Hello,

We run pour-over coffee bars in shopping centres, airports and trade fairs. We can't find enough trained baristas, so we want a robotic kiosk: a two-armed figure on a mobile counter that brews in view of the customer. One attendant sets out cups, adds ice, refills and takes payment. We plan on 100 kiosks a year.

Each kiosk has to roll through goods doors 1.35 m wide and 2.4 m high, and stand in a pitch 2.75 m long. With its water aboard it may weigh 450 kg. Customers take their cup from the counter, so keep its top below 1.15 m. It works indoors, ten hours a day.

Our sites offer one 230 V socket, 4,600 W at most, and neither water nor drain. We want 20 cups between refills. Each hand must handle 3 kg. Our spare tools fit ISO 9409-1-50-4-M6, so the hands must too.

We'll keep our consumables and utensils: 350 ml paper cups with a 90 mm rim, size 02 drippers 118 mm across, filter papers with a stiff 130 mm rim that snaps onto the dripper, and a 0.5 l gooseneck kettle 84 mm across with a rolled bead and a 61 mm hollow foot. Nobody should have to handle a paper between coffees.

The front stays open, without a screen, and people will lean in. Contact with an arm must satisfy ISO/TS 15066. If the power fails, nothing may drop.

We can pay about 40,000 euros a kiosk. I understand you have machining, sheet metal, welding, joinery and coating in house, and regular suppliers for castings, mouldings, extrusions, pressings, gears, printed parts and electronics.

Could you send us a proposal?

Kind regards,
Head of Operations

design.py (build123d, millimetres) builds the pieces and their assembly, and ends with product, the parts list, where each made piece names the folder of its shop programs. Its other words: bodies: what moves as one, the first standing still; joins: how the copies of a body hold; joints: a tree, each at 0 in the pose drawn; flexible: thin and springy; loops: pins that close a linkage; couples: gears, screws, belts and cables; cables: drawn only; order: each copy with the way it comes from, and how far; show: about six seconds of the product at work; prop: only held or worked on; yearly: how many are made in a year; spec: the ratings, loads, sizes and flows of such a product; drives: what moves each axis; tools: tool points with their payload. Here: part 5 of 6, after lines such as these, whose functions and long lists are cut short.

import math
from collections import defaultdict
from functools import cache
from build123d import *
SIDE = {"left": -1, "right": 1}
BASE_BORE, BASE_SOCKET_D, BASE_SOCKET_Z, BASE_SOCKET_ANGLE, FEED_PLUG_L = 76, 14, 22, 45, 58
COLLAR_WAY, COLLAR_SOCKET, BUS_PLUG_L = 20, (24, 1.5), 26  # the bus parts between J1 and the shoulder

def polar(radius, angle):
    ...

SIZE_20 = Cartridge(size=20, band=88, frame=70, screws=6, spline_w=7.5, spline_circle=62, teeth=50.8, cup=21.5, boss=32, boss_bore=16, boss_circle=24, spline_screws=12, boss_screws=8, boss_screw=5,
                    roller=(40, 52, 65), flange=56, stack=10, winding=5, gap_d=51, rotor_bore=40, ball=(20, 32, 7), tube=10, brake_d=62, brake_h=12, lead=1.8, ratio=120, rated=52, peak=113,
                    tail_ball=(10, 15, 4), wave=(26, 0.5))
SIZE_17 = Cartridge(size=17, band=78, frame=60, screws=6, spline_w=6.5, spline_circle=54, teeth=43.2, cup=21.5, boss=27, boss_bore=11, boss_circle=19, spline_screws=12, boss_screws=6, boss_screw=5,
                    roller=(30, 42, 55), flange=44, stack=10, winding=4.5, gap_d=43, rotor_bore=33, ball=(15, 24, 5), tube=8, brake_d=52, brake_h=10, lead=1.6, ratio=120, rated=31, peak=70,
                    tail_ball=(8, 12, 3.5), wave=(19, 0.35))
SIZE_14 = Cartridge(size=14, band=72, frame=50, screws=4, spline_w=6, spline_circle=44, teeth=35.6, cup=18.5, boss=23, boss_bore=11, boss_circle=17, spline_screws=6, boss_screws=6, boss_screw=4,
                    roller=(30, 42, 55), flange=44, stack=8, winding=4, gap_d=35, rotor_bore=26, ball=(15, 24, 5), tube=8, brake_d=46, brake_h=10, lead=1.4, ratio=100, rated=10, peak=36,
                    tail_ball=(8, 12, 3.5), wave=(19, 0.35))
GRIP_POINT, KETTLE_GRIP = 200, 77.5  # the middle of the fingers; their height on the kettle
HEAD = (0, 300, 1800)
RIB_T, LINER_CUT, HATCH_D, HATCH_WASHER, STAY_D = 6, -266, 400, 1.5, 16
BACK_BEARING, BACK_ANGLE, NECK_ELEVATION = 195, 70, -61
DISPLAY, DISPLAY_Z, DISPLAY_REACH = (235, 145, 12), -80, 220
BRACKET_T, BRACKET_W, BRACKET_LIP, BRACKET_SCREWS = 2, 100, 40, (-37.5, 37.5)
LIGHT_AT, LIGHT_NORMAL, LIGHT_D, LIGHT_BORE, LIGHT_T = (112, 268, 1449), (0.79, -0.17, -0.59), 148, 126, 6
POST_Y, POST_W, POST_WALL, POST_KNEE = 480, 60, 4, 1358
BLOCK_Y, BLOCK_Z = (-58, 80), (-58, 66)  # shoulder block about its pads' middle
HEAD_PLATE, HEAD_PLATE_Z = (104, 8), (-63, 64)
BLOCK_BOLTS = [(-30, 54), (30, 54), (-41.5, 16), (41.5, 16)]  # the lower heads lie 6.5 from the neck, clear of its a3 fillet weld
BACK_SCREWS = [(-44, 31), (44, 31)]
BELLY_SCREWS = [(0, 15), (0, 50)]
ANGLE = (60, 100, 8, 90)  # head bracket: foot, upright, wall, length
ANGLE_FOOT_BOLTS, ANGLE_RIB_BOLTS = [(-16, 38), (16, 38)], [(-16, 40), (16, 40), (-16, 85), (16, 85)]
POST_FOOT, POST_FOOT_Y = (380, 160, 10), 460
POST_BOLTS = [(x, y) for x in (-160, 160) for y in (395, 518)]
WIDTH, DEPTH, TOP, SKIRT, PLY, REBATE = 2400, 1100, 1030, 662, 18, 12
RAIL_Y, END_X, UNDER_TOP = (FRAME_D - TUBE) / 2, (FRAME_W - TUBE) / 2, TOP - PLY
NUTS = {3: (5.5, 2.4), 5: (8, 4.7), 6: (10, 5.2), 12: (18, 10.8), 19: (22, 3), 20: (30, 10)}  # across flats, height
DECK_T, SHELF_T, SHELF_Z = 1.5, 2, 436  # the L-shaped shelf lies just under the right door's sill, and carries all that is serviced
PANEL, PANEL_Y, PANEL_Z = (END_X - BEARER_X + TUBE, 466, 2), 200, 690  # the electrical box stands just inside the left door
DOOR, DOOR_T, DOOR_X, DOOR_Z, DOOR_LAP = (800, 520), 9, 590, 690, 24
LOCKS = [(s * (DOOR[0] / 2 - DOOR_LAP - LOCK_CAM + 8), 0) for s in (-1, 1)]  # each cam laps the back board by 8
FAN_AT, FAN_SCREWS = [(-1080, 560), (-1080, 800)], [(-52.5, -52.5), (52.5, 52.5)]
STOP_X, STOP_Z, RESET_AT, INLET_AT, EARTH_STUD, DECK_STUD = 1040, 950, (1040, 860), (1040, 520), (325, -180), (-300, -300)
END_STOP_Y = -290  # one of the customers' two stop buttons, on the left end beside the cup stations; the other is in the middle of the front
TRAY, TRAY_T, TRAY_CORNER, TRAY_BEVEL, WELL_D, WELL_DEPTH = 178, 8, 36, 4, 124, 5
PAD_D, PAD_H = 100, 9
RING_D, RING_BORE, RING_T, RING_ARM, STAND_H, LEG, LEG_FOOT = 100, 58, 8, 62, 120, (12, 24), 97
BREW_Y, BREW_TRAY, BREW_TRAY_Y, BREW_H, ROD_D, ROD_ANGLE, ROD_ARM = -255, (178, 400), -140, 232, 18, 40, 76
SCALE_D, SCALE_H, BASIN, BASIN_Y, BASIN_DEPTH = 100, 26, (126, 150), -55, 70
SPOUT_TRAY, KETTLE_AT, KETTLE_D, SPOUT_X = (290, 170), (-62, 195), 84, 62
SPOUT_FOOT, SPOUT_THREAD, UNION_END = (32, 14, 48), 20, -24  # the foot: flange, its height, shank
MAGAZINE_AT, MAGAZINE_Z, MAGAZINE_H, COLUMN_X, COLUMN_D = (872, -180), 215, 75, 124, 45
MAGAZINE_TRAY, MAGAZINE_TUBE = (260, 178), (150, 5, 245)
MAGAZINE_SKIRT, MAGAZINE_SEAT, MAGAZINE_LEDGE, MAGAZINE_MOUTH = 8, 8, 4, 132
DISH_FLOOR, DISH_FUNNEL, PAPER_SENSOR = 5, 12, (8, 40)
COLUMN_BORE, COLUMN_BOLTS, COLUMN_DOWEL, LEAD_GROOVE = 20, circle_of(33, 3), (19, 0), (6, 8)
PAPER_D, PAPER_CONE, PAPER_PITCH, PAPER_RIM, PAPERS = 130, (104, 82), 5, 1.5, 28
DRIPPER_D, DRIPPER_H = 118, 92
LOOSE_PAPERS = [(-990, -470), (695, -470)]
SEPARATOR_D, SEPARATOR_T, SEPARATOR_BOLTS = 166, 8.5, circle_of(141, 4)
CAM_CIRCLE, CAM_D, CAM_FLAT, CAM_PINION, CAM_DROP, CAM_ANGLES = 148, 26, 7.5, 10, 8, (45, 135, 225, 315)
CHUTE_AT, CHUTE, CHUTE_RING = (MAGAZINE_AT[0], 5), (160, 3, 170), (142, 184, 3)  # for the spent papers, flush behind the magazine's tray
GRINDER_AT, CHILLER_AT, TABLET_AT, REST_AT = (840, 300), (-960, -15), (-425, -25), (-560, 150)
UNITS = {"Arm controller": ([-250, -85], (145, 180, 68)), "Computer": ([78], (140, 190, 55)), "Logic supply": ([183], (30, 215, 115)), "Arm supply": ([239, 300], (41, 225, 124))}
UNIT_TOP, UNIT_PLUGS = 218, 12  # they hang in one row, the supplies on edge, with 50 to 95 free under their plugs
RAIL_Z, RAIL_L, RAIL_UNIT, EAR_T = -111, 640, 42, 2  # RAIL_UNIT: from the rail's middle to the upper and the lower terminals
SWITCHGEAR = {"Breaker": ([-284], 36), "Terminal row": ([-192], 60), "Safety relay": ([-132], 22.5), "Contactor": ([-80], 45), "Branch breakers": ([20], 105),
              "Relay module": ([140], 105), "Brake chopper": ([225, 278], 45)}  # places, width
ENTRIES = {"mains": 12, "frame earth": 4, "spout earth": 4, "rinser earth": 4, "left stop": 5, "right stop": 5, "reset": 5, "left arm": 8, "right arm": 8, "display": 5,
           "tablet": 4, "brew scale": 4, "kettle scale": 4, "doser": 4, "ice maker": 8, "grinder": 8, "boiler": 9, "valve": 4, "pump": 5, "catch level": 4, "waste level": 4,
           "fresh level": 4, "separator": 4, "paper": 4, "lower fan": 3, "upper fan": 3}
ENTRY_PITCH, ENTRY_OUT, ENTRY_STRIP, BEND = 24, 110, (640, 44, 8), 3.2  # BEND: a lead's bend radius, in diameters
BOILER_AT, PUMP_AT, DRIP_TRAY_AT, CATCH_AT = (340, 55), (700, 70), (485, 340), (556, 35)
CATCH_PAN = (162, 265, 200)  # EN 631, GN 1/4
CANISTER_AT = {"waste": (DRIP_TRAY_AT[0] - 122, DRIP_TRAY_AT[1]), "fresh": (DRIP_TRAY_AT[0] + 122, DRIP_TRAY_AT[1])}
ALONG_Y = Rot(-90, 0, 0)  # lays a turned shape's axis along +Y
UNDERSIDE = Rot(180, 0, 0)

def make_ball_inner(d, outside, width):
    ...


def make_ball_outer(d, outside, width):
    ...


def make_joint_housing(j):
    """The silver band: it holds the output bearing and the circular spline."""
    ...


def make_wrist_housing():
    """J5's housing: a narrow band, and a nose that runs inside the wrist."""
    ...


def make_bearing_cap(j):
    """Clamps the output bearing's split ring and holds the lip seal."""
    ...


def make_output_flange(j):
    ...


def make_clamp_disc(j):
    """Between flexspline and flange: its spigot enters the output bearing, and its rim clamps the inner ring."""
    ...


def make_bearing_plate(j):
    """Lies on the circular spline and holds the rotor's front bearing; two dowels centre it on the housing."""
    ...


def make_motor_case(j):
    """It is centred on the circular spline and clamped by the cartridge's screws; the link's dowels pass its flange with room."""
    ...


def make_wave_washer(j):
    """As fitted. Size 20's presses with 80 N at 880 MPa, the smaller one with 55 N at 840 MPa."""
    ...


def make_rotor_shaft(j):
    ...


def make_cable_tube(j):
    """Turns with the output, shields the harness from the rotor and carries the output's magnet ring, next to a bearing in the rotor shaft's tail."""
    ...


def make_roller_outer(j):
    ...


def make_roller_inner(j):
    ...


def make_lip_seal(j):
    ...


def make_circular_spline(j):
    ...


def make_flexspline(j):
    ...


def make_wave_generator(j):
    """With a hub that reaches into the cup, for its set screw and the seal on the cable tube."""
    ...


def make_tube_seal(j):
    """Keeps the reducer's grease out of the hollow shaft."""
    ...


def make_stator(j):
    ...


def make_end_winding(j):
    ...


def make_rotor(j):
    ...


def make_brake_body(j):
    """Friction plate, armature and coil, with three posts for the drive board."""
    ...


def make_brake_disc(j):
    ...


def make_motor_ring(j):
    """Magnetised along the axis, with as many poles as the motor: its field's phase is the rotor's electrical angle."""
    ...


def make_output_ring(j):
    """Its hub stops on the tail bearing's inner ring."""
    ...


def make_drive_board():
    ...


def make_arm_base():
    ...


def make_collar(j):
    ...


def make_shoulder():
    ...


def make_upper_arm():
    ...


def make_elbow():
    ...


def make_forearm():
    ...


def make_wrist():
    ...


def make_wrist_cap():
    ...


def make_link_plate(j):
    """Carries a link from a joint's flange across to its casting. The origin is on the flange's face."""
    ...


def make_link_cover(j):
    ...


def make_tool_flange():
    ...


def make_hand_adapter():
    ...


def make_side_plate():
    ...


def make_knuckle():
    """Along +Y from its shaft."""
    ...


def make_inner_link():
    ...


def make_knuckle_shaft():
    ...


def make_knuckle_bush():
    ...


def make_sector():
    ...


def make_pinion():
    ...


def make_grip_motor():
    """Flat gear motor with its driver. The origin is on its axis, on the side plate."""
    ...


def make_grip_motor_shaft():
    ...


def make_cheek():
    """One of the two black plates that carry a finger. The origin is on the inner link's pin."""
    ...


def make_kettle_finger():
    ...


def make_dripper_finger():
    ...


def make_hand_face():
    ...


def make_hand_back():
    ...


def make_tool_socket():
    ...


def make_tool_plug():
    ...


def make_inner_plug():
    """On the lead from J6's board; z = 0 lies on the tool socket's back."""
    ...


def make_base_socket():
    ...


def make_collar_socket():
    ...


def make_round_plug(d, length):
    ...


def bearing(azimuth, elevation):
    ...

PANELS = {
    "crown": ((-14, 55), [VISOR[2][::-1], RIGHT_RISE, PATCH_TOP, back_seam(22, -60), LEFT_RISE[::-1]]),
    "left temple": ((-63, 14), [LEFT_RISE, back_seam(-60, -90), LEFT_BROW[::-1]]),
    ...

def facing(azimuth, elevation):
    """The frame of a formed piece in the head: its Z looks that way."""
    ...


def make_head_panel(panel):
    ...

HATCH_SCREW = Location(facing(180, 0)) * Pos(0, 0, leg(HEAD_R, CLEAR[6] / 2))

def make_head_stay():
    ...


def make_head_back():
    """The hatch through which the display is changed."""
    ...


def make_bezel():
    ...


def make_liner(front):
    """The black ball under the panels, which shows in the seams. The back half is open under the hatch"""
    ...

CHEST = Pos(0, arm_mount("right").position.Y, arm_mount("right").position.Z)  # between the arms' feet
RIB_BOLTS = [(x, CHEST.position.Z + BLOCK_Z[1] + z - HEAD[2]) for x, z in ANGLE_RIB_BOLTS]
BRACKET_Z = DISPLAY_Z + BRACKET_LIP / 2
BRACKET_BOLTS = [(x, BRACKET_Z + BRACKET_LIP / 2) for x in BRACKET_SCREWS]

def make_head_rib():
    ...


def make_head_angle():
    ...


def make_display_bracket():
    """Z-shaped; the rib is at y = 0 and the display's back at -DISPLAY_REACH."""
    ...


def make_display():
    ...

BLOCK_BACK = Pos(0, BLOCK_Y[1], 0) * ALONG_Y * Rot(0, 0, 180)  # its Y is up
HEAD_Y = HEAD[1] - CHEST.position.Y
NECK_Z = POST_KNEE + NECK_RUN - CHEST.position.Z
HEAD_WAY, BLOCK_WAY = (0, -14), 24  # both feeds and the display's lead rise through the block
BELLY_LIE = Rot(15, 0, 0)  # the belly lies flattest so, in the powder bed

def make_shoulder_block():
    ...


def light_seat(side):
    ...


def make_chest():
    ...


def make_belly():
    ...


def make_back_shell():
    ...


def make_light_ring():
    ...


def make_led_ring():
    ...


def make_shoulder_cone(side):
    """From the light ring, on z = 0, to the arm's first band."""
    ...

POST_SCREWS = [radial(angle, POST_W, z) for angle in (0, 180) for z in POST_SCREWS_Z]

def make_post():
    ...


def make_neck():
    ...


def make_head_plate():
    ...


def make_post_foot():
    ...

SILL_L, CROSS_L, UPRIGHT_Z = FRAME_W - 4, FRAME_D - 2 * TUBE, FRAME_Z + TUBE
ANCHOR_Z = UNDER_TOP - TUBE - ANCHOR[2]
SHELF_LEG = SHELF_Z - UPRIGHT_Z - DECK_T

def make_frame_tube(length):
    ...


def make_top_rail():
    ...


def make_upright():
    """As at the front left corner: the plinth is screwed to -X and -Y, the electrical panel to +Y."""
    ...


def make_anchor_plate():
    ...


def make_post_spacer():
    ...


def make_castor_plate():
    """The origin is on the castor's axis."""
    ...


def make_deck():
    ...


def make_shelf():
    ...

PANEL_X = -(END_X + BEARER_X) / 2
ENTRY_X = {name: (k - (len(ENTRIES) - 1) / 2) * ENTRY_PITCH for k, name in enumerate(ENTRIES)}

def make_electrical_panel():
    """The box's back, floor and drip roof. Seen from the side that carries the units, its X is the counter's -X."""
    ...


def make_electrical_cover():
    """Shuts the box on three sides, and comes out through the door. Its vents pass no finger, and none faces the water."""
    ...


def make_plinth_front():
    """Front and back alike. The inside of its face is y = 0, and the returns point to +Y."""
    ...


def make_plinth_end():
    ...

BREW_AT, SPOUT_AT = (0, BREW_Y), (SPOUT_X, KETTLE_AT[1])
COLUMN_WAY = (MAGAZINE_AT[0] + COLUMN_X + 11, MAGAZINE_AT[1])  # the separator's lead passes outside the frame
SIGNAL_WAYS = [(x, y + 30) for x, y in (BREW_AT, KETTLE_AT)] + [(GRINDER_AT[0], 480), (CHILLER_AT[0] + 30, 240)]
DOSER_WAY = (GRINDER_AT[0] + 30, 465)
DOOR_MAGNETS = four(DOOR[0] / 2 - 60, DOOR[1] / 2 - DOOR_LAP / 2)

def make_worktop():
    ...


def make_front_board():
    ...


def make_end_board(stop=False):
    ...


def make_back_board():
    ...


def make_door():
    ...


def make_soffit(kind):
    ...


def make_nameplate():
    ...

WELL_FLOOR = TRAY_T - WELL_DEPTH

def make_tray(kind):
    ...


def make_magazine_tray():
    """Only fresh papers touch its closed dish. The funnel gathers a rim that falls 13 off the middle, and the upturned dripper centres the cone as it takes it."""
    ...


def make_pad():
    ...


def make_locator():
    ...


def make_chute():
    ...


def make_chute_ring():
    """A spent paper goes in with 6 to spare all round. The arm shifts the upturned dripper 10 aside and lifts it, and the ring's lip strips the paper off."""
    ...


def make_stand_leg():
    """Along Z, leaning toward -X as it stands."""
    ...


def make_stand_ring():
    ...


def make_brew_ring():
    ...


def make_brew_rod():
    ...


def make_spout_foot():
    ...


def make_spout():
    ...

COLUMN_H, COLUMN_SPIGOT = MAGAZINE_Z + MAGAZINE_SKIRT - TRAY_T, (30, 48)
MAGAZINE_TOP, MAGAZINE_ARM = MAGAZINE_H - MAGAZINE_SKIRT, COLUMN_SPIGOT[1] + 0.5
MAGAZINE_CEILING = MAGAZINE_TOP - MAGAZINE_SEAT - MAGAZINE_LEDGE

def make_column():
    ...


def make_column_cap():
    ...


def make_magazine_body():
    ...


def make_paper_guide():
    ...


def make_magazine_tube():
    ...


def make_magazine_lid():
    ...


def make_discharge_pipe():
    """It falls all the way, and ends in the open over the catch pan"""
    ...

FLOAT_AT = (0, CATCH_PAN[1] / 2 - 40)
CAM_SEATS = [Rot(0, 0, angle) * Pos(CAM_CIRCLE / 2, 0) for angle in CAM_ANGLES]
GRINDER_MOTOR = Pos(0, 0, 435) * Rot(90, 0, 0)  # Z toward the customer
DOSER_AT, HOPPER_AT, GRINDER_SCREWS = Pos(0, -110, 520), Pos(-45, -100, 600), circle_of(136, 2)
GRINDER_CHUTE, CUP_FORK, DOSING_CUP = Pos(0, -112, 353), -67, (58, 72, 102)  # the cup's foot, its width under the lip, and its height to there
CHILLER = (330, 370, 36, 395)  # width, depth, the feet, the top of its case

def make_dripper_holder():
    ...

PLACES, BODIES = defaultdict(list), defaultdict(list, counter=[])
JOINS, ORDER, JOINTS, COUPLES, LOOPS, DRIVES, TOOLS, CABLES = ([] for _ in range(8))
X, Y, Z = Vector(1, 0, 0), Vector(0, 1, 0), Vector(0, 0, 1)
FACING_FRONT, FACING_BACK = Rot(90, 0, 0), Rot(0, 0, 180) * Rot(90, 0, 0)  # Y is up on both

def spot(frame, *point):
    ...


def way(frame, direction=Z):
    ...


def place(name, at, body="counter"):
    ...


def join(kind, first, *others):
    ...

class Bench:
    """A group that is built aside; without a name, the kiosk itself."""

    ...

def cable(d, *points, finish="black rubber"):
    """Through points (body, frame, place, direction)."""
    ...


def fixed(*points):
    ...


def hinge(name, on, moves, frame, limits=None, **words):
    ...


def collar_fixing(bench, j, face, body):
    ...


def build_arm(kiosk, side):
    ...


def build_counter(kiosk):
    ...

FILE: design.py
def build_figure(kiosk):
    post = Bench("post")
    foot = post.fit("Post foot", Pos(0, POST_FOOT_Y, TOP), 10)
    column = post.fit("Post", Pos(0, POST_Y, TOP + POST_FOOT[2]), 20)
    neck = post.fit("Neck", Pos(0, POST_Y, POST_KNEE) * Rot(45, 0, 0), 20)
    plate = post.fit("Head plate", CHEST * BLOCK_BACK, 20, direction=-Z)
    join("weld", column, foot, neck)
    join("weld", neck, plate)
    join("press", foot, post.fit("Post bush", Pos(0, POST_Y, TOP), 15, direction=-Z))
    join("press", plate, post.fit("Post bush", CHEST * BLOCK_BACK * Pos(0, NECK_Z), 15, direction=-Z))
    for seat in POST_SCREWS:
        post.fit("Button screw M6x10", PLACES["Post"][0] * seat, 15)
    kiosk.take(post, Z, 20)
    kiosk.fit_all("Screw M8x80", Pos(0, 0, TOP + POST_FOOT[2]), POST_BOLTS, 90)
    kiosk.fit("Shoulder block", CHEST, 20, direction=-Y)
    kiosk.fit_all("Screw M6x20", CHEST * BLOCK_BACK * Pos(0, 0, HEAD_PLATE[1]), BLOCK_BOLTS, 25)
    arms = [build_arm(kiosk, side) for side in SIDE]

    centre, angle = Pos(*HEAD), CHEST * Pos(0, HEAD_Y + RIB_T / 2, BLOCK_Z[1])
    kiosk.fit("Head angle", angle, 20)
    kiosk.fit_all("Screw M6x20", angle * Pos(0, 0, ANGLE[2]), ANGLE_FOOT_BOLTS, 25)
    rib_face = centre * FACING_FRONT * Pos(0, 0, RIB_T / 2)
    rib = kiosk.fit("Head rib", rib_face * Pos(0, 0, -RIB_T), 20)
    kiosk.fit_all("Screw M6x25", rib_face, RIB_BOLTS, 30)
    kiosk.fit_all("Nut M6", angle * Pos(0, ANGLE[2], 0) * FACING_BACK, ANGLE_RIB_BOLTS, 20)
    kiosk.fit("Head stay", centre * ALONG_Y * Pos(0, 0, RIB_T / 2), 10)
    kiosk.fit("Screw M6x20", rib_face, 25)
    bracket = centre * Pos(0, -RIB_T / 2, BRACKET_Z)
    kiosk.fit("Display bracket", bracket, 20, direction=-Y)
    kiosk.fit_all("Screw M4x8", rib_face * Pos(0, 0, BRACKET_T), BRACKET_BOLTS, 15)
    kiosk.fit("Display", bracket * Pos(0, -DISPLAY_REACH, -BRACKET_LIP / 2) * FACING_FRONT, 10)
    kiosk.fit_all("Screw M4x8", bracket * Pos(0, BRACKET_T - DISPLAY_REACH, -BRACKET_LIP / 2) * FACING_BACK, [(x, 0) for x in BRACKET_SCREWS], 15)
    liners = [kiosk.fit(name, centre * Location(facing(azimuth, 0)), 330) for name, azimuth in (("Front liner", 0), ("Back liner", 180))]
    join("glue", rib, *liners)
    for panel, (pull, _) in sorted(PANELS.items(), key=lambda item: item[0] != "chin"):
        copy = kiosk.fit("Visor" if panel == "visor" else f"Head {panel}", centre * Location(facing(*pull)), 250)
        join("glue", copy, liners[0])
        if panel == "chin":  # it is slid round the neck
            kiosk.steer(bearing(*pull) * 14, bearing(pull[0], 0) * 400)
    kiosk.fit("Head back", centre * Location(facing(BACK_BEARING, 0)), 250)
    kiosk.fit("Rubber washer", centre * HATCH_SCREW * Pos(0, 0, -0.1), 10)
    kiosk.fit("Button screw M6x16", centre * HATCH_SCREW * Pos(0, 0, 0.85 * HATCH_WASHER), 20)
    join("glue", liners[0], kiosk.fit("Bezel", centre * Location(facing(*PANELS["visor"][0])), 20))

    front = Bench("torso front")
    belly, chest = front.fit("Belly", CHEST * BELLY_LIE.inverse(), 10), front.fit("Chest", CHEST, 40, direction=-Y)
    join("glue", belly, chest)
    kiosk.take(front, -Y, 300)
    kiosk.fit_all("Screw M4x12", CHEST * Pos(0, 0, BLOCK_Z[0] - 5) * UNDERSIDE, [(x, -y) for x, y in BELLY_SCREWS], 35)
    kiosk.fit("Back shell", CHEST, 220, direction=Y)
    kiosk.fit_all("Screw M4x12", CHEST * BLOCK_BACK * Pos(0, 0, HEAD_PLATE[1] + 5), BACK_SCREWS, 110)
    for side, (arm, face, collar_plug, feed_plug) in zip(SIDE, arms):
        light, seat, s = Bench(f"{side} light"), CHEST * light_seat(side), SIDE[side]
        diffuser = light.fit("Light ring", seat, 10)
        join("glue", diffuser, light.fit("LED ring", seat * UNDERSIDE, 10), light.fit(f"{side.capitalize()} shoulder cone", seat * Pos(0, 0, LIGHT_T), 10), chest)
        kiosk.take(light, way(face), 110)
        kiosk.fit("Bus plug", collar_plug, 15, f"{side} shoulder")  # the shoulder's spare turn pays out while the arm is held just off its collar
        kiosk.take(arm, way(face), 40)
        collar_fixing(kiosk, SIZE_20, face, f"{side} shoulder")
        name, level = f"{side} arm", 790 - 10 * s
        below = from_box(name, terminal("Arm controller", 50 if s < 0 else -60, s > 0, out=60), *rise(name, level), (riser(name), POST_Y - 5, level), (6 * s, POST_Y - 5, level), (6 * s, POST_Y - 5, 850))
        over_the_rib = [((6 * s, 12, NECK_Z - 3), -Y), ((6 * s, HEAD_WAY[1] - 3, 12), Z), ((6 * s, HEAD_WAY[1] - 3, BLOCK_Z[1]), Z), ((45 * s, -40, 118), (0.7 * s, 0, 0.7)),
                        ((85 * s, HEAD_Y, 150), (0.2 * s, 1, 0.2)), ((90 * s, 76, 130), (0, 0.6, -0.8))]
        cable(ENTRIES[name], *below, *up_the_post(6 * s, -5), *[("counter", CHEST, *stop) for stop in over_the_rib], ("counter", feed_plug, (0, 0, FEED_PLUG_L), -Z))
        for x, colour in ((-1, "red"), (1, "black")):
            cable(1.5, ("counter", Pos(*HEAD), (20 * s + x, DISPLAY_BACK, DISPLAY_Z - 50), Y), ("counter", CHEST, (60 * s, s * x - 50, BLOCK_Z[1] + 20), (s, 0.3, -1)),
                  ("counter", seat, (x, 57, -24), Z), ("counter", seat, (x, LIGHT_BORE / 2 + 1, -1), (0, 1, 0.6)), finish=f"{colour} plastic")


def up_the_post(x, lift):
    return fixed(((x, POST_Y + lift, 890), Z), ((x, POST_Y + lift, POST_KNEE - 30), Z), ((x, POST_Y - 40, POST_KNEE + 40 + lift), (0, -1, 1)),
                 ((x, CHEST.position.Y + BLOCK_Y[1] - 4, CHEST.position.Z + NECK_Z + lift), -Y))


def lay_out_worktop(kiosk, wells, doors):
    """The appliances, and the things that the arms handle."""
    def stand(name, at, on, travel=30, direction=Z):
        copy = kiosk.fit(name, at, travel, direction=direction)
        join("rests", copy, on)
        return copy

    def serve(at, on):
        pair = Bench(f"cup on {on}")
        server = pair.fit("Server", at, 10)
        join("rests", pair.fit("Cup", at * Pos(0, 0, 26), 110), server)
        join("rests", server, on)
        kiosk.take(pair, Z, 6)
        kiosk.steer(Z * 6, Y * -200)

    for k, (kind, tray, base) in enumerate(wells):
        floor = base * Pos(0, 0, WELL_FLOOR)
        if kind in ("cup", "stand"):
            pad = stand("Pad", floor, tray, 12)
            if k == 0:
                serve(floor * Pos(0, 0, PAD_H), pad)
        if kind in ("brew", "spout"):
            scale_copy = stand("Scale", floor, tray, 12)
            kiosk.steer(Z * 12, Y * -120 if kind == "brew" else Y * 120)
            join("glue", scale_copy, kiosk.fit("Locator", floor * Pos(0, 0, SCALE_H), 10))
            if kind == "brew":
                serve(floor * Pos(0, 0, SCALE_H), scale_copy)
    hand = PLACES["Hand adapter"][0]
    held = hand * Pos(-KETTLE_GRIP, 0, GRIP_POINT) * Rot(0, 90, 0) * Rot(0, 0, 155)
    kettle = kiosk.fit("Kettle", held, 90, "kettle")
    kiosk.steer(Z * 90, Y * -130, X * -140, Y * -700)
    # It hangs by its bead on the fingers' buffers, which let it go by opening
    JOINTS.append({"name": "kettle", "type": "slide", "on": "left hand", "moves": "kettle", "at": spot(held, 0, 0, KETTLE_GRIP), "axis": way(held), "range": [0, 90],
                   "comes_out": True, "holds_by": ["Bumper-1", kettle]})
    brewing = wells[5][2] * Pos(0, 0, BREW_H)
    dripper = stand("Dripper", brewing, "Brew ring-1", 10)
    # The fingers never touch a paper: they hold the dripper by its neck, turn it over, and press it on the paper in the dish.
    join("snap", kiosk.fit("Filter paper", brewing * Pos(0, 0, DRIPPER_H + PAPER_RIM) * UNDERSIDE, 90, direction=-Z), dripper)
    for at in LOOSE_PAPERS:
        stand("Filter paper", Pos(*at, TOP), "Worktop-1")
    chute, under_ring = Bench("waste chute"), Pos(*CHUTE_AT, TOP - CHUTE_RING[2])  # it lifts out for washing
    lip = chute.fit("Chute ring", under_ring, 10)
    join("weld", lip, chute.fit("Waste chute", under_ring * UNDERSIDE, 10))
    join("rests", lip, "Worktop-1")
    kiosk.take(chute, Z, CHUTE[2] + 10)
    stand("Dripper", wells[3][2] * Pos(0, 0, STAND_H), "Stand ring-2", 10)
    stand("Dripper", wells[4][2] * Pos(0, 0, STAND_H + 62), stand("Dripper holder", wells[4][2] * Pos(0, 0, STAND_H), "Stand ring-3", 10), 10)
    stand("Pad", Pos(*REST_AT, TOP), "Worktop-1")

    magazine = wells[7][2] * Pos(0, 0, MAGAZINE_Z + MAGAZINE_SKIRT)
    head, ring_at = Bench("magazine"), magazine * Pos(0, 0, MAGAZINE_CEILING - SEPARATOR_T)
    body, names = head.fit("Magazine body", magazine, 10), ["separator", "second cam", "third cam", "fourth cam"]
    separator, gear, *cams = head.put([place("Separator", ring_at), place("Separator gear", ring_at, "separator gear"),
                                       *[place("Separator cam", ring_at * seat, name) for name, seat in zip(names, CAM_SEATS)]], -Z, 80)
    head.fit_all("Screw M3x12", ring_at * UNDERSIDE, SEPARATOR_BOLTS, 70)
    kiosk.take(head, Z, 60)
    step_up = (CAM_CIRCLE + CAM_PINION) / CAM_PINION
    for name, seat in zip([*names, "separator gear"], [*CAM_SEATS, Location()]):
        hinge(name, "counter", name, ring_at * seat)
    DRIVES.append({"joint": "separator", "by": [separator, cams[0]], "rated": 0.25, "peak": 0.6, "speed": 360})
    COUPLES.append({"follows": "separator gear", "drive": "separator", "ratio": 1 / step_up, "between": [gear, cams[0]], "unit": True})
    for name, cam in zip(names[1:], cams[1:]):
        COUPLES.append({"follows": name, "drive": "separator gear", "ratio": step_up, "between": [cam, gear], "unit": True})
    kiosk.fit("Column cap", magazine * Pos(COLUMN_X, 0, MAGAZINE_ARM), 20)
    kiosk.fit("Screw M8x25", magazine * Pos(COLUMN_X, 0, MAGAZINE_ARM + 9), 40)
    join("glue", body, kiosk.fit("Paper guide", magazine, 20, direction=-X))
    ledge = magazine * Pos(0, 0, MAGAZINE_TOP - MAGAZINE_SEAT)
    kiosk.fit("Filter papers", ring_at * Pos(0, 0, -CAM_DROP), 40, "papers")
    JOINTS.append({"name": "papers", "type": "slide", "on": "counter", "moves": "papers", "at": spot(ring_at, 0, 0, 0), "axis": way(ring_at), "range": [0, 15], "lifts_off": True})
    tube = kiosk.fit("Magazine tube", ledge, MAGAZINE_TUBE[2])
    join("glue", body, tube)
    stand("Magazine lid", ledge * Pos(0, 0, MAGAZINE_TUBE[2]), tube)

    grinder, chiller = Pos(*GRINDER_AT, TOP), Pos(*CHILLER_AT, TOP)
    width, depth, feet, high = CHILLER
    units = [[("Grinder", grinder), ("Grinder dial", grinder * GRINDER_MOTOR * Pos(0, 0, 180)), ("Grinder chute", grinder * GRINDER_CHUTE), ("Doser", grinder * DOSER_AT),
              ("Doser slide", grinder * DOSER_AT), ("Hopper", grinder * HOPPER_AT), ("Hopper lid", grinder * HOPPER_AT * Pos(0, 0, 238))],
             [("Ice maker", chiller), ("Ice maker lid", chiller * Pos(0, 0, high)), ("Ice maker handle", chiller * Pos(2, 8 - depth / 2, high - 72) * FACING_FRONT),
              ("Ice maker panel", chiller * Pos(width / 2, -70, high - 125) * Rot(0, 0, 90) * FACING_FRONT),
              *[("Ice maker plate", chiller * Pos(x, -depth / 2, feet) * FACING_FRONT) for x in (-92, 92)]],
             [("Tablet", TABLET)]]
    for parts in units:
        join("rests", kiosk.put([place(*part) for part in parts], Z, 30)[0], "Worktop-1")
    stand("Dosing cup", grinder * GRINDER_CHUTE * Pos(0, 0, CUP_FORK), "Grinder chute-1", 80, -Y)
    for k, (at, catches) in enumerate(doors, 1):
        door = Bench(f"door {k}")
        board = door.fit("Door", at, 10)
        magnets = door.put([place("Magnet", at * Pos(*p)) for p in DOOR_MAGNETS], -Y, 10)
        join("glue", board, *magnets)
        JOINS.extend([a, b, "magnet"] for a, b in zip(magnets, catches))
        for n, (x, y) in enumerate(LOCKS, 1):
            name, lock = f"lock {k}{'ab'[n - 1]}", at * Pos(x, y, DOOR_T) * Rot(0, 0, 90 + 180 * (x < 0))
            pair = door.put([place("Lock barrel", lock), place("Lock plug", lock, name)], Y, 25)
            door.fit("Lock nut", lock * Pos(0, 0, -DOOR_T) * UNDERSIDE, 15)
            door.fit("Lock cam", lock, 10, name, -Z)
            hinge(name, "counter", name, lock, [-90, 0], holds_by=pair)
        kiosk.take(door, Y, 35)


def laid(d, *corners):
    """A fixed lead's way: straight from corner to corner, and round each at its bend radius."""
    stops = [Vector(corner) for corner in corners]
    ways = [(b - a).normalized() for a, b in zip(stops, stops[1:])]
    points = [(stops[0], ways[0])]
    for corner, a, b in zip(stops[1:], ways, ways[1:]):
        if (reach := BEND * d * math.tan(math.radians(a.get_angle(b) / 2))) > 0.01:
            points += [(corner - a * reach, a), (corner + b * reach, b)]
    return fixed(*points, (stops[-1], ways[-1]))


def terminal(name, shift, k=0, *, out, lower=False):
    """A plug under a boxed unit, or an upper or lower terminal of one on the rail: so far from its middle, and out from the panel."""
    if name in UNITS:
        x, z = UNITS[name][0][k], UNIT_TOP - UNITS[name][1][1] - UNIT_PLUGS
    else:
        x, z = SWITCHGEAR[name][0][k], RAIL_Z + (-RAIL_UNIT if lower else RAIL_UNIT)
    return PANEL_X + x + shift, PANEL_FACE + out, PANEL_Z + z


def from_box(name, start, turn, *corners):
    """From a terminal across to its way in the box's floor, and on a level of its own to the place (x, y) where it turns."""
    x, level = PANEL_X + ENTRY_X[name], BOX_FLOOR - 150 + ENTRY_X[name] / 2.8
    across = start[2] - BEND * max(ENTRIES[name], 4) - 1
    return laid(ENTRIES[name], start, (*start[:2], across), (x, ENTRY_Y, across), (x, ENTRY_Y, level), (*turn, level), *corners)


def riser(name):
    """Where a lead rises beside the box: the lower its level, the further out."""
    before = list(ENTRIES)[:list(ENTRIES).index(name)]
    return -20 - sum(1.3 * ENTRIES[other] for other in before) - ENTRIES[name] / 2


def rise(name, z):
    """Upright from a lead's level under the box."""
    return (riser(name), ENTRY_Y), (riser(name), ENTRY_Y, z)


def wire_box():
    """Mains, the DC rails and the stop circuit inside the electrical box"""
    def link(d, start, end, out, level, lower=False):
        a, b = (terminal(*unit, out=out, lower=lower) for unit in (start, end))
        cable(d, *laid(d, a, *[(x, y, PANEL_Z + level) for x, y, _ in (a, b)], b))

    link(12, ("Breaker", 4), ("Terminal row", 2), 44, 4)
    link(12, ("Terminal row", 17), ("Contactor", 16), 33, -30)
    link(7, ("Branch breakers", -44), ("Logic supply", -6), 39, -34)
    link(7, ("Branch breakers", -26), ("Arm supply", -12), 39, -42)
    link(7, ("Branch breakers", -9), ("Arm supply", -11, 1), 45, -46)
    link(8, ("Branch breakers", 9), ("Relay module", -45), 19, -39)
    link(8, ("Branch breakers", 26), ("Relay module", 20), 31, -19)
    link(9, ("Branch breakers", 44), ("Relay module", -2), 28, -38)
    link(8, ("Arm supply", -4), ("Arm controller", 34), 60, -46)
    link(8, ("Arm supply", -4, 1), ("Arm controller", -12, 1), 52, -56)
    link(7, ("Arm controller", -64), ("Brake chopper", 2), 23, -25)
    link(7, ("Arm controller", 3, 1), ("Brake chopper", 18, 1), 8, -44)
    link(5, ("Logic supply", -2), ("Computer", -56), 10, -30)
    link(5, ("Logic supply", -6), ("Safety relay", -6), 46, -35)
    link(5, ("Logic supply", -4), ("Relay module", -5), 16, -47)
    link(5, ("Computer", -46), ("Relay module", -36), 16, -15)
    link(5, ("Computer", -23), ("Arm controller", -1), 31, -7)
    link(5, ("Computer", 33), ("Arm controller", 20, 1), 42, -16)
    link(4, ("Safety relay", -9), ("Arm controller", 8), 17, -14)
    link(4, ("Safety relay", -1), ("Arm controller", 6, 1), 15, -38)
    link(4, ("Safety relay", 8), ("Contactor", 15), 46, -50)
    link(4, ("Safety relay", -3), ("Contactor", -5), 28, -48)
    link(4, ("Safety relay", 8), ("Relay module", 16), 9, -50)
    link(12, ("Contactor", 0), ("Branch breakers", 9), 26, -194, True)
    link(12, ("Terminal row", 20), ("Branch breakers", -44), 11, -194, True)
    earth, stud = terminal("Terminal row", -24, out=20, lower=True), (PANEL_X - EARTH_STUD[0], PANEL_FACE + 5, PANEL_Z + EARTH_STUD[1])
    cable(4, *laid(4, earth, (*earth[:2], stud[2]), (stud[0], earth[1], stud[2]), stud), finish=EARTH)


def wire_cabinet():
    """The leads from the box, and the hoses"""
    # Lugs, hose clamps and the ties that hold each lead to the frame are left out
    def lead(name, start, *corners, **words):
        cable(ENTRIES[name], *from_box(name, start, *corners), **words)

    def overhead(name, start, y, z, *corners, **words):
        """Up its riser to that height, and across to that depth."""
        lead(name, start, *rise(name, z), (riser(name), y, z), (corners[0][0], y, z), *corners, **words)

    def hose(d, *corners):
        cable(d, *laid(d, *corners), finish="white rubber")  # braided silicone, for food

    below = lambda name, shift, out=44: terminal(name, shift, out=out, lower=True)
    upright = lambda at, *heights: [(*at, z) for z in heights]
    to_wall = lambda at, x, z: [(at, ENTRY_Y + 30), (at, ENTRY_Y + 30, z), (x, 390, z), (x, DEPTH / 2, z)]
    cap = lambda name, x, y: (CANISTER_AT[name][0] + x, CANISTER_AT[name][1] + y, SHELF_TOP + 396)
    basin_floor, names = TOP + TRAY_T - BASIN_DEPTH, list(ENTRIES)
    port = lambda name: terminal("Computer", -60 + 10 * (names.index(name) - names.index("display")), out=49)
    relay = lambda name: below("Relay module", -46 + 10.4 * (names.index(name) - names.index("ice maker")))

    lead("mains", below("Breaker", 8, 32), *to_wall(992, *INLET_AT))
    lead("frame earth", below("Terminal row", -20), DECK_STUD, (*DECK_STUD, UPRIGHT_Z + DECK_T + 5), finish=EARTH)
    overhead("spout earth", below("Terminal row", -7), SPOUT_AT[1], 740, (SPOUT_X - 16, SPOUT_AT[1], UNDER_TOP - NUTS[SPOUT_THREAD][1]), finish=EARTH)
    overhead("rinser earth", below("Terminal row", 7), BASIN_Y, 750, (-18, BASIN_Y, basin_floor), finish=EARTH)
    lead("left stop", below("Safety relay", -7), (-940, 390), (-940, 390, 440), (-STOP_X, 390, 440), (-STOP_X, 390, STOP_Z - 3), (-STOP_X, DEPTH / 2, STOP_Z - 3))
    cable(ENTRIES["left stop"], *laid(ENTRIES["left stop"], *[(x, y, STOP_Z + 3) for x, y in ((-STOP_X, DEPTH / 2), (-STOP_X, 480), (-1150, 480), (-1150, END_STOP_Y), (-WIDTH / 2, END_STOP_Y))]))
    cable(ENTRIES["left stop"], *laid(ENTRIES["left stop"], *[(x, y, STOP_Z - 3) for x, y in ((-WIDTH / 2, END_STOP_Y), (-1150, END_STOP_Y), (-1150, -500), (0, -500), (0, -DEPTH / 2))]))
    lead("right stop", below("Safety relay", 0), *to_wall(978, STOP_X, STOP_Z))
    lead("reset", below("Safety relay", 7), *to_wall(968, *RESET_AT))
    for k, (name, (x, z)) in enumerate(zip(("lower fan", "upper fan"), FAN_AT)):
        y = 380 - 10 * k
        lead(name, terminal("Logic supply", -6, out=100 - 40 * k), (-330, y), (-940, y, 430), *upright((x, y), 430, z + 75), *upright((x, DEPTH / 2 - PLY - 12), z + 75, z + 60))
    (grinder_x, grinder_y), (ice_x, ice_y), doser = *SIGNAL_WAYS[2:], spot(Pos(*GRINDER_AT, TOP) * DOSER_AT, 30, 38, 28)
    lead("ice maker", relay("ice maker"), (ice_x, 140), (ice_x, 140, 950), *upright((ice_x, ice_y), 950, TOP + 70), (ice_x, CHILLER_AT[1] + CHILLER[1] / 2, TOP + 70))
    lead("grinder", relay("grinder"), *rise("grinder", 950), (grinder_x, ENTRY_Y, 950), *upright((grinder_x, grinder_y), 950, TOP + 70), (grinder_x, GRINDER_AT[1] + 101, TOP + 70))
    lead("doser", port("doser"), *rise("doser", 938), (DOSER_WAY[0], ENTRY_Y, 938), *upright(DOSER_WAY, 938, doser[2]), doser)
    overhead("tablet", port("tablet"), TABLET_AT[1], 926, spot(TABLET, 0, 0, 50), spot(TABLET, 0, 36.5, 50))
    for name, z in (("boiler", 412), ("valve", 430)):
        end = spot(BOILER, -30, 0, z)
        lead(name, relay(name), *rise(name, end[2]), (riser(name), *end[1:]), end)
    motor, catch = spot(PUMP, -50, 0, 71), spot(CATCH_FLOAT, 0, 0, 10)
    overhead("pump", relay("pump"), motor[1], 944, motor)
    overhead("catch level", relay("catch level"), catch[1], 938, catch)
    for k, name in enumerate(CANISTER_AT):
        end = cap(name, 0, 20 + 5 * k)
        overhead(f"{name} level", relay(f"{name} level"), end[1], 920, end)
    (x, y), shoulder = MAGAZINE_AT, TOP + TRAY_T + COLUMN_H
    groove_z = shoulder + LEAD_GROOVE[1] - LEAD_GROOVE[0] / 2
    motor_x, motor_y = polar(CAM_CIRCLE / 2, CAM_ANGLES[0])
    lead("separator", relay("separator"), *rise("separator", 964), (riser("separator"), 280, 964), (COLUMN_WAY[0] + 5, 280, 964), *upright((COLUMN_WAY[0] + 5, y), 964, UNDER_TOP + 2),
         *upright((x + COLUMN_X + 4, y), TOP - 2, groove_z), (x + 76, y, groove_z), (x + 76, y + motor_y, groove_z), (x + motor_x + 7, y + motor_y, groove_z))
    overhead("paper", relay("paper"), y, 952, (x, y, TOP + DISH_FLOOR - PAPER_SENSOR[1]))
    for name, at, z in zip(("brew scale", "kettle scale"), SIGNAL_WAYS, (900, 910)):
        overhead(name, port(name), at[1], z, (*at, TOP + WELL_FLOOR))
    up = from_box("display", port("display"), *rise("display", 760), (riser("display"), POST_Y + 5, 760), *upright((0, POST_Y + 5), 760, 850))
    cable(ENTRIES["display"], *up, *up_the_post(0, 5), ("counter", CHEST, (0, 12, NECK_Z + 5), -Y), ("counter", CHEST, (0, HEAD_WAY[1] + 5, 12), Z),
          ("counter", CHEST, (0, HEAD_WAY[1] + 5, BLOCK_Z[1] + 30), Z), ("counter", Pos(*HEAD), (0, DISPLAY_BACK, DISPLAY_Z - 50), -Y))

    suction, fresh, waste = spot(PUMP, 55, 0, 76), cap("fresh", 0, -8), cap("waste", 0, -8)
    hose(10, suction, (*suction[:2], 875), (*fresh[:2], 875), fresh)
    hose(10, spot(PUMP, 80, 0, 42), spot(PUMP, 200, 0, 42), spot(BOILER, 0, -185, 70), spot(BOILER, 0, -95, 70))
    hose(10, spot(BOILER, 0, 0, 440), spot(BOILER, 0, 0, 472), *upright(SPOUT_AT, WATER_IN - 32, WATER_IN))  # it falls all the way back to the valve
    hose(10, spot(PUMP, 55, 34, 42), spot(PUMP, 55, 70, 42), spot(PUMP, 55, 70, 400), spot(PUMP, 160, 70, 400), *upright((0, BASIN_Y), 860, basin_floor - 20))
    hose(16, *upright((0, BASIN_Y + 50), basin_floor - 20, 897), (*waste[:2], 885), waste)


PANEL_FACE, DISPLAY_BACK = PANEL_Y + PANEL[2], -RIB_T / 2 - DISPLAY_REACH
ENTRY_Y, BOX_FLOOR, SHELF_TOP = PANEL_FACE + ENTRY_OUT, PANEL_Z - PANEL[1] / 2, SHELF_Z + SHELF_T
BOILER, PUMP, TABLET = Pos(*BOILER_AT, SHELF_TOP), Pos(*PUMP_AT, SHELF_TOP) * Rot(0, 0, -90), Pos(*TABLET_AT, TOP) * Rot(0, 0, -12)
CATCH_FLOAT, EARTH = Pos(*CATCH_AT, SHELF_TOP) * Pos(*FLOAT_AT, CATCH_PAN[2]), "green plastic"
WATER_IN = TOP + TRAY_T - SPOUT_FOOT[2] + UNION_END
KIOSK = Bench()
STATIONS, DOORS = build_counter(KIOSK)
build_figure(KIOSK)
lay_out_worktop(KIOSK, STATIONS, DOORS)
wire_box()
wire_cabinet()

if __name__ == "__main__":
    assembly = Compound(children=[
        *[at * make_joint_housing(SIZE_20) for at in PLACES["Joint housing 20"]],  # Joint housing 20
        *[at * make_bearing_cap(SIZE_20) for at in PLACES["Bearing cap 20"]],  # Bearing cap 20
        *[at * make_output_flange(SIZE_20) for at in PLACES["Output flange 20"]],  # Output flange 20
        *[at * make_clamp_disc(SIZE_20) for at in PLACES["Clamp disc 20"]],  # Clamp disc 20
        *[at * make_bearing_plate(SIZE_20) for at in PLACES["Bearing plate 20"]],  # Bearing plate 20
        *[at * make_motor_case(SIZE_20) for at in PLACES["Motor case 20"]],  # Motor case 20
        *[at * make_rotor_shaft(SIZE_20) for at in PLACES["Rotor shaft 20"]],  # Rotor shaft 20
        *[at * make_cable_tube(SIZE_20) for at in PLACES["Cable tube 20"]],  # Cable tube 20
        *[at * make_joint_housing(SIZE_17) for at in PLACES["Joint housing 17"]],  # Joint housing 17
        *[at * make_bearing_cap(SIZE_17) for at in PLACES["Bearing cap 17"]],  # Bearing cap 17
        *[at * make_output_flange(SIZE_17) for at in PLACES["Output flange 17"]],  # Output flange 17
        *[at * make_clamp_disc(SIZE_17) for at in PLACES["Clamp disc 17"]],  # Clamp disc 17
        *[at * make_bearing_plate(SIZE_17) for at in PLACES["Bearing plate 17"]],  # Bearing plate 17
        *[at * make_motor_case(SIZE_17) for at in PLACES["Motor case 17"]],  # Motor case 17
        *[at * make_rotor_shaft(SIZE_17) for at in PLACES["Rotor shaft 17"]],  # Rotor shaft 17
        *[at * make_cable_tube(SIZE_17) for at in PLACES["Cable tube 17"]],  # Cable tube 17
        *[at * make_joint_housing(SIZE_14) for at in PLACES["Joint housing 14"]],  # Joint housing 14
        *[at * make_bearing_cap(SIZE_14) for at in PLACES["Bearing cap 14"]],  # Bearing cap 14
        *[at * make_output_flange(SIZE_14) for at in PLACES["Output flange 14"]],  # Output flange 14
        *[at * make_clamp_disc(SIZE_14) for at in PLACES["Clamp disc 14"]],  # Clamp disc 14
        *[at * make_bearing_plate(SIZE_14) for at in PLACES["Bearing plate 14"]],  # Bearing plate 14
        *[at * make_motor_case(SIZE_14) for at in PLACES["Motor case 14"]],  # Motor case 14
        *[at * make_rotor_shaft(SIZE_14) for at in PLACES["Rotor shaft 14"]],  # Rotor shaft 14
        *[at * make_cable_tube(SIZE_14) for at in PLACES["Cable tube 14"]],  # Cable tube 14
        *[at * make_wrist_housing() for at in PLACES["Wrist housing"]],  # Wrist housing
        *[at * make_drive_board() for at in PLACES["Drive board"]],  # Drive board
        *[at * make_arm_base() for at in PLACES["Arm base"]],  # Arm base
        *[at * make_collar(SIZE_20) for at in PLACES["Collar 20"]],  # Collar 20
        *[at * make_collar(SIZE_14) for at in PLACES["Collar 14"]],  # Collar 14
        *[at * make_shoulder() for at in PLACES["Shoulder"]],  # Shoulder
        *[at * make_upper_arm() for at in PLACES["Upper arm"]],  # Upper arm
        *[at * make_elbow() for at in PLACES["Elbow"]],  # Elbow
        *[at * make_forearm() for at in PLACES["Forearm"]],  # Forearm
        *[at * make_wrist() for at in PLACES["Wrist"]],  # Wrist
        *[at * make_wrist_cap() for at in PLACES["Wrist cap"]],  # Wrist cap
        *[at * make_link_plate(SIZE_20) for at in PLACES["Link plate 20"]],  # Link plate 20

        *[at * make_link_cover(SIZE_20) for at in PLACES["Link cover 20"]],  # Link cover 20
        *[at * make_link_plate(SIZE_17) for at in PLACES["Link plate 17"]],  # Link plate 17
        *[at * make_link_cover(SIZE_17) for at in PLACES["Link cover 17"]],  # Link cover 17
        *[at * make_tool_flange() for at in PLACES["Tool flange"]],  # Tool flange
        *[at * make_hand_adapter() for at in PLACES["Hand adapter"]],  # Hand adapter
        *[at * make_side_plate() for at in PLACES["Side plate"]],  # Side plate
        *[at * make_knuckle() for at in PLACES["Knuckle"]],  # Knuckle
        *[at * make_inner_link() for at in PLACES["Inner link"]],  # Inner link
        *[at * make_cheek() for at in PLACES["Cheek"]],  # Cheek
        *[at * make_knuckle_shaft() for at in PLACES["Knuckle shaft"]],  # Knuckle shaft
        *[at * make_knuckle_bush() for at in PLACES["Knuckle bush"]],  # Knuckle bush
        *[at * make_sector() for at in PLACES["Sector"]],  # Sector
        *[at * make_pinion() for at in PLACES["Pinion"]],  # Pinion
        *[at * make_kettle_finger() for at in PLACES["Kettle finger"]],  # Kettle finger
        *[at * make_dripper_finger() for at in PLACES["Dripper finger"]],  # Dripper finger
        *[at * make_hand_face() for at in PLACES["Hand face"]],  # Hand face
        *[at * make_hand_back() for at in PLACES["Hand back"]],  # Hand back
        *[at * make_head_panel("crown") for at in PLACES["Head crown"]],  # Head crown
        *[at * make_head_panel("left temple") for at in PLACES["Head left temple"]],  # Head left temple
        *[at * make_head_panel("right temple") for at in PLACES["Head right temple"]],  # Head right temple
        *[at * make_head_panel("left cheek") for at in PLACES["Head left cheek"]],  # Head left cheek
        *[at * make_head_panel("right cheek") for at in PLACES["Head right cheek"]],  # Head right cheek
        *[at * make_head_panel("chin") for at in PLACES["Head chin"]],  # Head chin
        *[at * make_head_back() for at in PLACES["Head back"]],  # Head back
        *[at * make_head_panel("patch") for at in PLACES["Head patch"]],  # Head patch
        *[at * make_head_panel("visor") for at in PLACES["Visor"]],  # Visor
        *[at * make_bezel() for at in PLACES["Bezel"]],  # Bezel
        *[at * make_liner(True) for at in PLACES["Front liner"]],  # Front liner
        *[at * make_liner(False) for at in PLACES["Back liner"]],  # Back liner
        *[at * make_head_stay() for at in PLACES["Head stay"]],  # Head stay
        *[at * make_head_rib() for at in PLACES["Head rib"]],  # Head rib
        *[at * make_head_angle() for at in PLACES["Head angle"]],  # Head angle
        *[at * make_display_bracket() for at in PLACES["Display bracket"]],  # Display bracket
        *[at * make_shoulder_block() for at in PLACES["Shoulder block"]],  # Shoulder block
        *[at * make_chest() for at in PLACES["Chest"]],  # Chest
        *[at * make_belly() for at in PLACES["Belly"]],  # Belly
        *[at * make_back_shell() for at in PLACES["Back shell"]],  # Back shell
        *[at * make_light_ring() for at in PLACES["Light ring"]],  # Light ring
        *[at * make_shoulder_cone("left") for at in PLACES["Left shoulder cone"]],  # Left shoulder cone
        *[at * make_shoulder_cone("right") for at in PLACES["Right shoulder cone"]],  # Right shoulder cone
        *[at * make_post() for at in PLACES["Post"]],  # Post
        *[at * make_neck() for at in PLACES["Neck"]],  # Neck
        *[at * make_head_plate() for at in PLACES["Head plate"]],  # Head plate
        *[at * make_post_foot() for at in PLACES["Post foot"]],  # Post foot
        *[at * make_frame_tube(SILL_L) for at in PLACES["Sill"]],  # Sill
        *[at * make_frame_tube(CROSS_L) for at in PLACES["Cross tube"]],  # Cross tube
        *[at * make_upright() for at in PLACES["Upright"]],  # Upright
        *[at * make_frame_tube(ANCHOR_Z - UPRIGHT_Z) for at in PLACES["Back upright"]],  # Back upright
        *[at * make_top_rail() for at in PLACES["Top rail"]],  # Top rail
        *[at * make_anchor_plate() for at in PLACES["Anchor plate"]],  # Anchor plate
        *[at * make_castor_plate() for at in PLACES["Castor plate"]],  # Castor plate
        *[at * make_deck() for at in PLACES["Deck"]],  # Deck
        *[at * make_frame_tube(SHELF_LEG) for at in PLACES["Shelf leg"]],  # Shelf leg
        *[at * make_shelf() for at in PLACES["Shelf"]],  # Shelf
        *[at * make_post_spacer() for at in PLACES["Post spacer"]],  # Post spacer
        *[at * make_electrical_panel() for at in PLACES["Electrical panel"]],  # Electrical panel
        *[at * make_electrical_cover() for at in PLACES["Electrical cover"]],  # Electrical cover
        *[at * make_plinth_front() for at in PLACES["Plinth front"]],  # Plinth front
        *[at * make_plinth_end() for at in PLACES["Plinth end"]],  # Plinth end
        *[at * make_worktop() for at in PLACES["Worktop"]],  # Worktop
        *[at * make_front_board() for at in PLACES["Front board"]],  # Front board
        *[at * make_end_board() for at in PLACES["End board"]],  # End board
        *[at * make_end_board(True) for at in PLACES["Left end board"]],  # Left end board
        *[at * make_back_board() for at in PLACES["Back board"]],  # Back board
        *[at * make_door() for at in PLACES["Door"]],  # Door
        *[at * make_soffit("long") for at in PLACES["Long soffit"]],  # Long soffit
        *[at * make_soffit("short") for at in PLACES["Short soffit"]],  # Short soffit
        *[at * make_nameplate() for at in PLACES["Nameplate"]],  # Nameplate
        *[at * make_tray("cup") for at in PLACES["Cup tray"]],  # Cup tray
        *[at * make_tray("stand") for at in PLACES["Stand tray"]],  # Stand tray
        *[at * make_tray("brew") for at in PLACES["Brew tray"]],  # Brew tray
        *[at * make_tray("spout") for at in PLACES["Spout tray"]],  # Spout tray
        *[at * make_magazine_tray() for at in PLACES["Magazine tray"]],  # Magazine tray
        *[at * make_pad() for at in PLACES["Pad"]],  # Pad
        *[at * make_locator() for at in PLACES["Locator"]],  # Locator
        *[at * make_stand_leg() for at in PLACES["Stand leg"]],  # Stand leg
        *[at * make_stand_ring() for at in PLACES["Stand ring"]],  # Stand ring
        *[at * make_brew_ring() for at in PLACES["Brew ring"]],  # Brew ring
        *[at * make_brew_rod() for at in PLACES["Brew rod"]],  # Brew rod
        *[at * make_column() for at in PLACES["Column"]],  # Column
        *[at * make_column_cap() for at in PLACES["Column cap"]],  # Column cap
        *[at * make_magazine_lid() for at in PLACES["Magazine lid"]],  # Magazine lid
        *[at * make_dripper_holder() for at in PLACES["Dripper holder"]],  # Dripper holder
        *[at * make_spout_foot() for at in PLACES["Spout foot"]],  # Spout foot
        *[at * make_spout() for at in PLACES["Spout"]],  # Spout
        *[at * make_magazine_body() for at in PLACES["Magazine body"]],  # Magazine body
        *[at * make_paper_guide() for at in PLACES["Paper guide"]],  # Paper guide
        *[at * make_magazine_tube() for at in PLACES["Magazine tube"]],  # Magazine tube
        *[at * make_chute() for at in PLACES["Waste chute"]],  # Waste chute
        *[at * make_chute_ring() for at in PLACES["Chute ring"]],  # Chute ring
        *[at * make_discharge_pipe() for at in PLACES["Discharge pipe"]],  # Discharge pipe
        *[at * make_circular_spline(SIZE_20) for at in PLACES["Circular spline 20"]],  # Circular spline 20
        *[at * make_flexspline(SIZE_20) for at in PLACES["Flexspline 20"]],  # Flexspline 20
        *[at * make_wave_generator(SIZE_20) for at in PLACES["Wave generator 20"]],  # Wave generator 20
        *[at * make_stator(SIZE_20) for at in PLACES["Stator 20"]],  # Stator 20
        *[at * make_end_winding(SIZE_20) for at in PLACES["End winding 20"]],  # End winding 20
        *[at * make_rotor(SIZE_20) for at in PLACES["Rotor 20"]],  # Rotor 20
        *[at * make_brake_body(SIZE_20) for at in PLACES["Brake 20"]],  # Brake 20
        *[at * make_brake_disc(SIZE_20) for at in PLACES["Brake disc 20"]],  # Brake disc 20
        *[at * make_motor_ring(SIZE_20) for at in PLACES["Motor encoder ring 20"]],  # Motor encoder ring 20
        *[at * make_output_ring(SIZE_20) for at in PLACES["Output encoder ring 20"]],  # Output encoder ring 20
        *[at * make_circular_spline(SIZE_17) for at in PLACES["Circular spline 17"]],  # Circular spline 17
        *[at * make_flexspline(SIZE_17) for at in PLACES["Flexspline 17"]],  # Flexspline 17
        *[at * make_wave_generator(SIZE_17) for at in PLACES["Wave generator 17"]],  # Wave generator 17
        *[at * make_stator(SIZE_17) for at in PLACES["Stator 17"]],  # Stator 17
        *[at * make_end_winding(SIZE_17) for at in PLACES["End winding 17"]],  # End winding 17
        *[at * make_rotor(SIZE_17) for at in PLACES["Rotor 17"]],  # Rotor 17
        *[at * make_brake_body(SIZE_17) for at in PLACES["Brake 17"]],  # Brake 17
        *[at * make_brake_disc(SIZE_17) for at in PLACES["Brake disc 17"]],  # Brake disc 17
        *[at * make_motor_ring(SIZE_17) for at in PLACES["Motor encoder ring 17"]],  # Motor encoder ring 17
        *[at * make_output_ring(SIZE_17) for at in PLACES["Output encoder ring 17"]],  # Output encoder ring 17
        *[at * make_circular_spline(SIZE_14) for at in PLACES["Circular spline 14"]],  # Circular spline 14
        *[at * make_flexspline(SIZE_14) for at in PLACES["Flexspline 14"]],  # Flexspline 14
        *[at * make_wave_generator(SIZE_14) for at in PLACES["Wave generator 14"]],  # Wave generator 14
        *[at * make_stator(SIZE_14) for at in PLACES["Stator 14"]],  # Stator 14
        *[at * make_end_winding(SIZE_14) for at in PLACES["End winding 14"]],  # End winding 14
        *[at * make_rotor(SIZE_14) for at in PLACES["Rotor 14"]],  # Rotor 14
        *[at * make_brake_body(SIZE_14) for at in PLACES["Brake 14"]],  # Brake 14
        *[at * make_brake_disc(SIZE_14) for at in PLACES["Brake disc 14"]],  # Brake disc 14
        *[at * make_motor_ring(SIZE_14) for at in PLACES["Motor encoder ring 14"]],  # Motor encoder ring 14
        *[at * make_output_ring(SIZE_14) for at in PLACES["Output encoder ring 14"]],  # Output encoder ring 14
        *[at * make_roller_inner(SIZE_20) for at in PLACES["Crossed roller 40 inner"]],  # Crossed roller 40 inner
        *[at * make_roller_outer(SIZE_20) for at in PLACES["Crossed roller 40 outer"]],  # Crossed roller 40 outer
        *[at * make_roller_inner(SIZE_17) for at in PLACES["Crossed roller 30 inner"]],  # Crossed roller 30 inner
        *[at * make_roller_outer(SIZE_17) for at in PLACES["Crossed roller 30 outer"]],  # Crossed roller 30 outer
        *[at * make_lip_seal(SIZE_20) for at in PLACES["Shaft seal 56"]],  # Shaft seal 56
        *[at * make_lip_seal(SIZE_17) for at in PLACES["Shaft seal 44"]],  # Shaft seal 44
        *[at * make_tube_seal(SIZE_20) for at in PLACES["Tube seal 10"]],  # Tube seal 10
        *[at * make_tube_seal(SIZE_17) for at in PLACES["Tube seal 8"]],  # Tube seal 8
        *[at * make_ball_inner(*SIZE_20.ball) for at in PLACES["Bearing 6804 inner"]],  # Bearing 6804 inner
        *[at * make_ball_outer(*SIZE_20.ball) for at in PLACES["Bearing 6804 outer"]],  # Bearing 6804 outer
        *[at * make_wave_washer(SIZE_20) for at in PLACES["Wave washer 6804"]],  # Wave washer 6804
        *[at * make_ball_inner(*SIZE_17.ball) for at in PLACES["Bearing 6802 inner"]],  # Bearing 6802 inner
        *[at * make_ball_outer(*SIZE_17.ball) for at in PLACES["Bearing 6802 outer"]],  # Bearing 6802 outer
        *[at * make_wave_washer(SIZE_17) for at in PLACES["Wave washer 6802"]],  # Wave washer 6802
        *[at * make_ball_inner(*SIZE_20.tail_ball) for at in PLACES["Bearing 6700 inner"]],  # Bearing 6700 inner
        *[at * make_ball_outer(*SIZE_20.tail_ball) for at in PLACES["Bearing 6700 outer"]],  # Bearing 6700 outer
        *[at * make_ball_inner(*SIZE_17.tail_ball) for at in PLACES["Bearing MR128 inner"]],  # Bearing MR128 inner
        *[at * make_ball_outer(*SIZE_17.tail_ball) for at in PLACES["Bearing MR128 outer"]],  # Bearing MR128 outer
        *[at * make_grip_motor() for at in PLACES["Grip motor"]],  # Grip motor
        *[at * make_grip_motor_shaft() for at in PLACES["Grip motor shaft"]],  # Grip motor shaft
        *[at * make_tool_socket() for at in PLACES["Tool socket"]],  # Tool socket
        *[at * make_tool_plug() for at in PLACES["Tool plug"]],  # Tool plug
        *[at * make_inner_plug() for at in PLACES["Inner plug"]],  # Inner plug
        *[at * make_base_socket() for at in PLACES["Base socket"]],  # Base socket
        *[at * make_round_plug(20, FEED_PLUG_L) for at in PLACES["Feed plug"]],  # Feed plug
        *[at * make_collar_socket() for at in PLACES["Collar socket"]],  # Collar socket
        *[at * make_round_plug(17, BUS_PLUG_L) for at in PLACES["Bus plug"]],  # Bus plug
        *[at * make_display() for at in PLACES["Display"]],  # Display
        *[at * make_led_ring() for at in PLACES["LED ring"]],  # LED ring
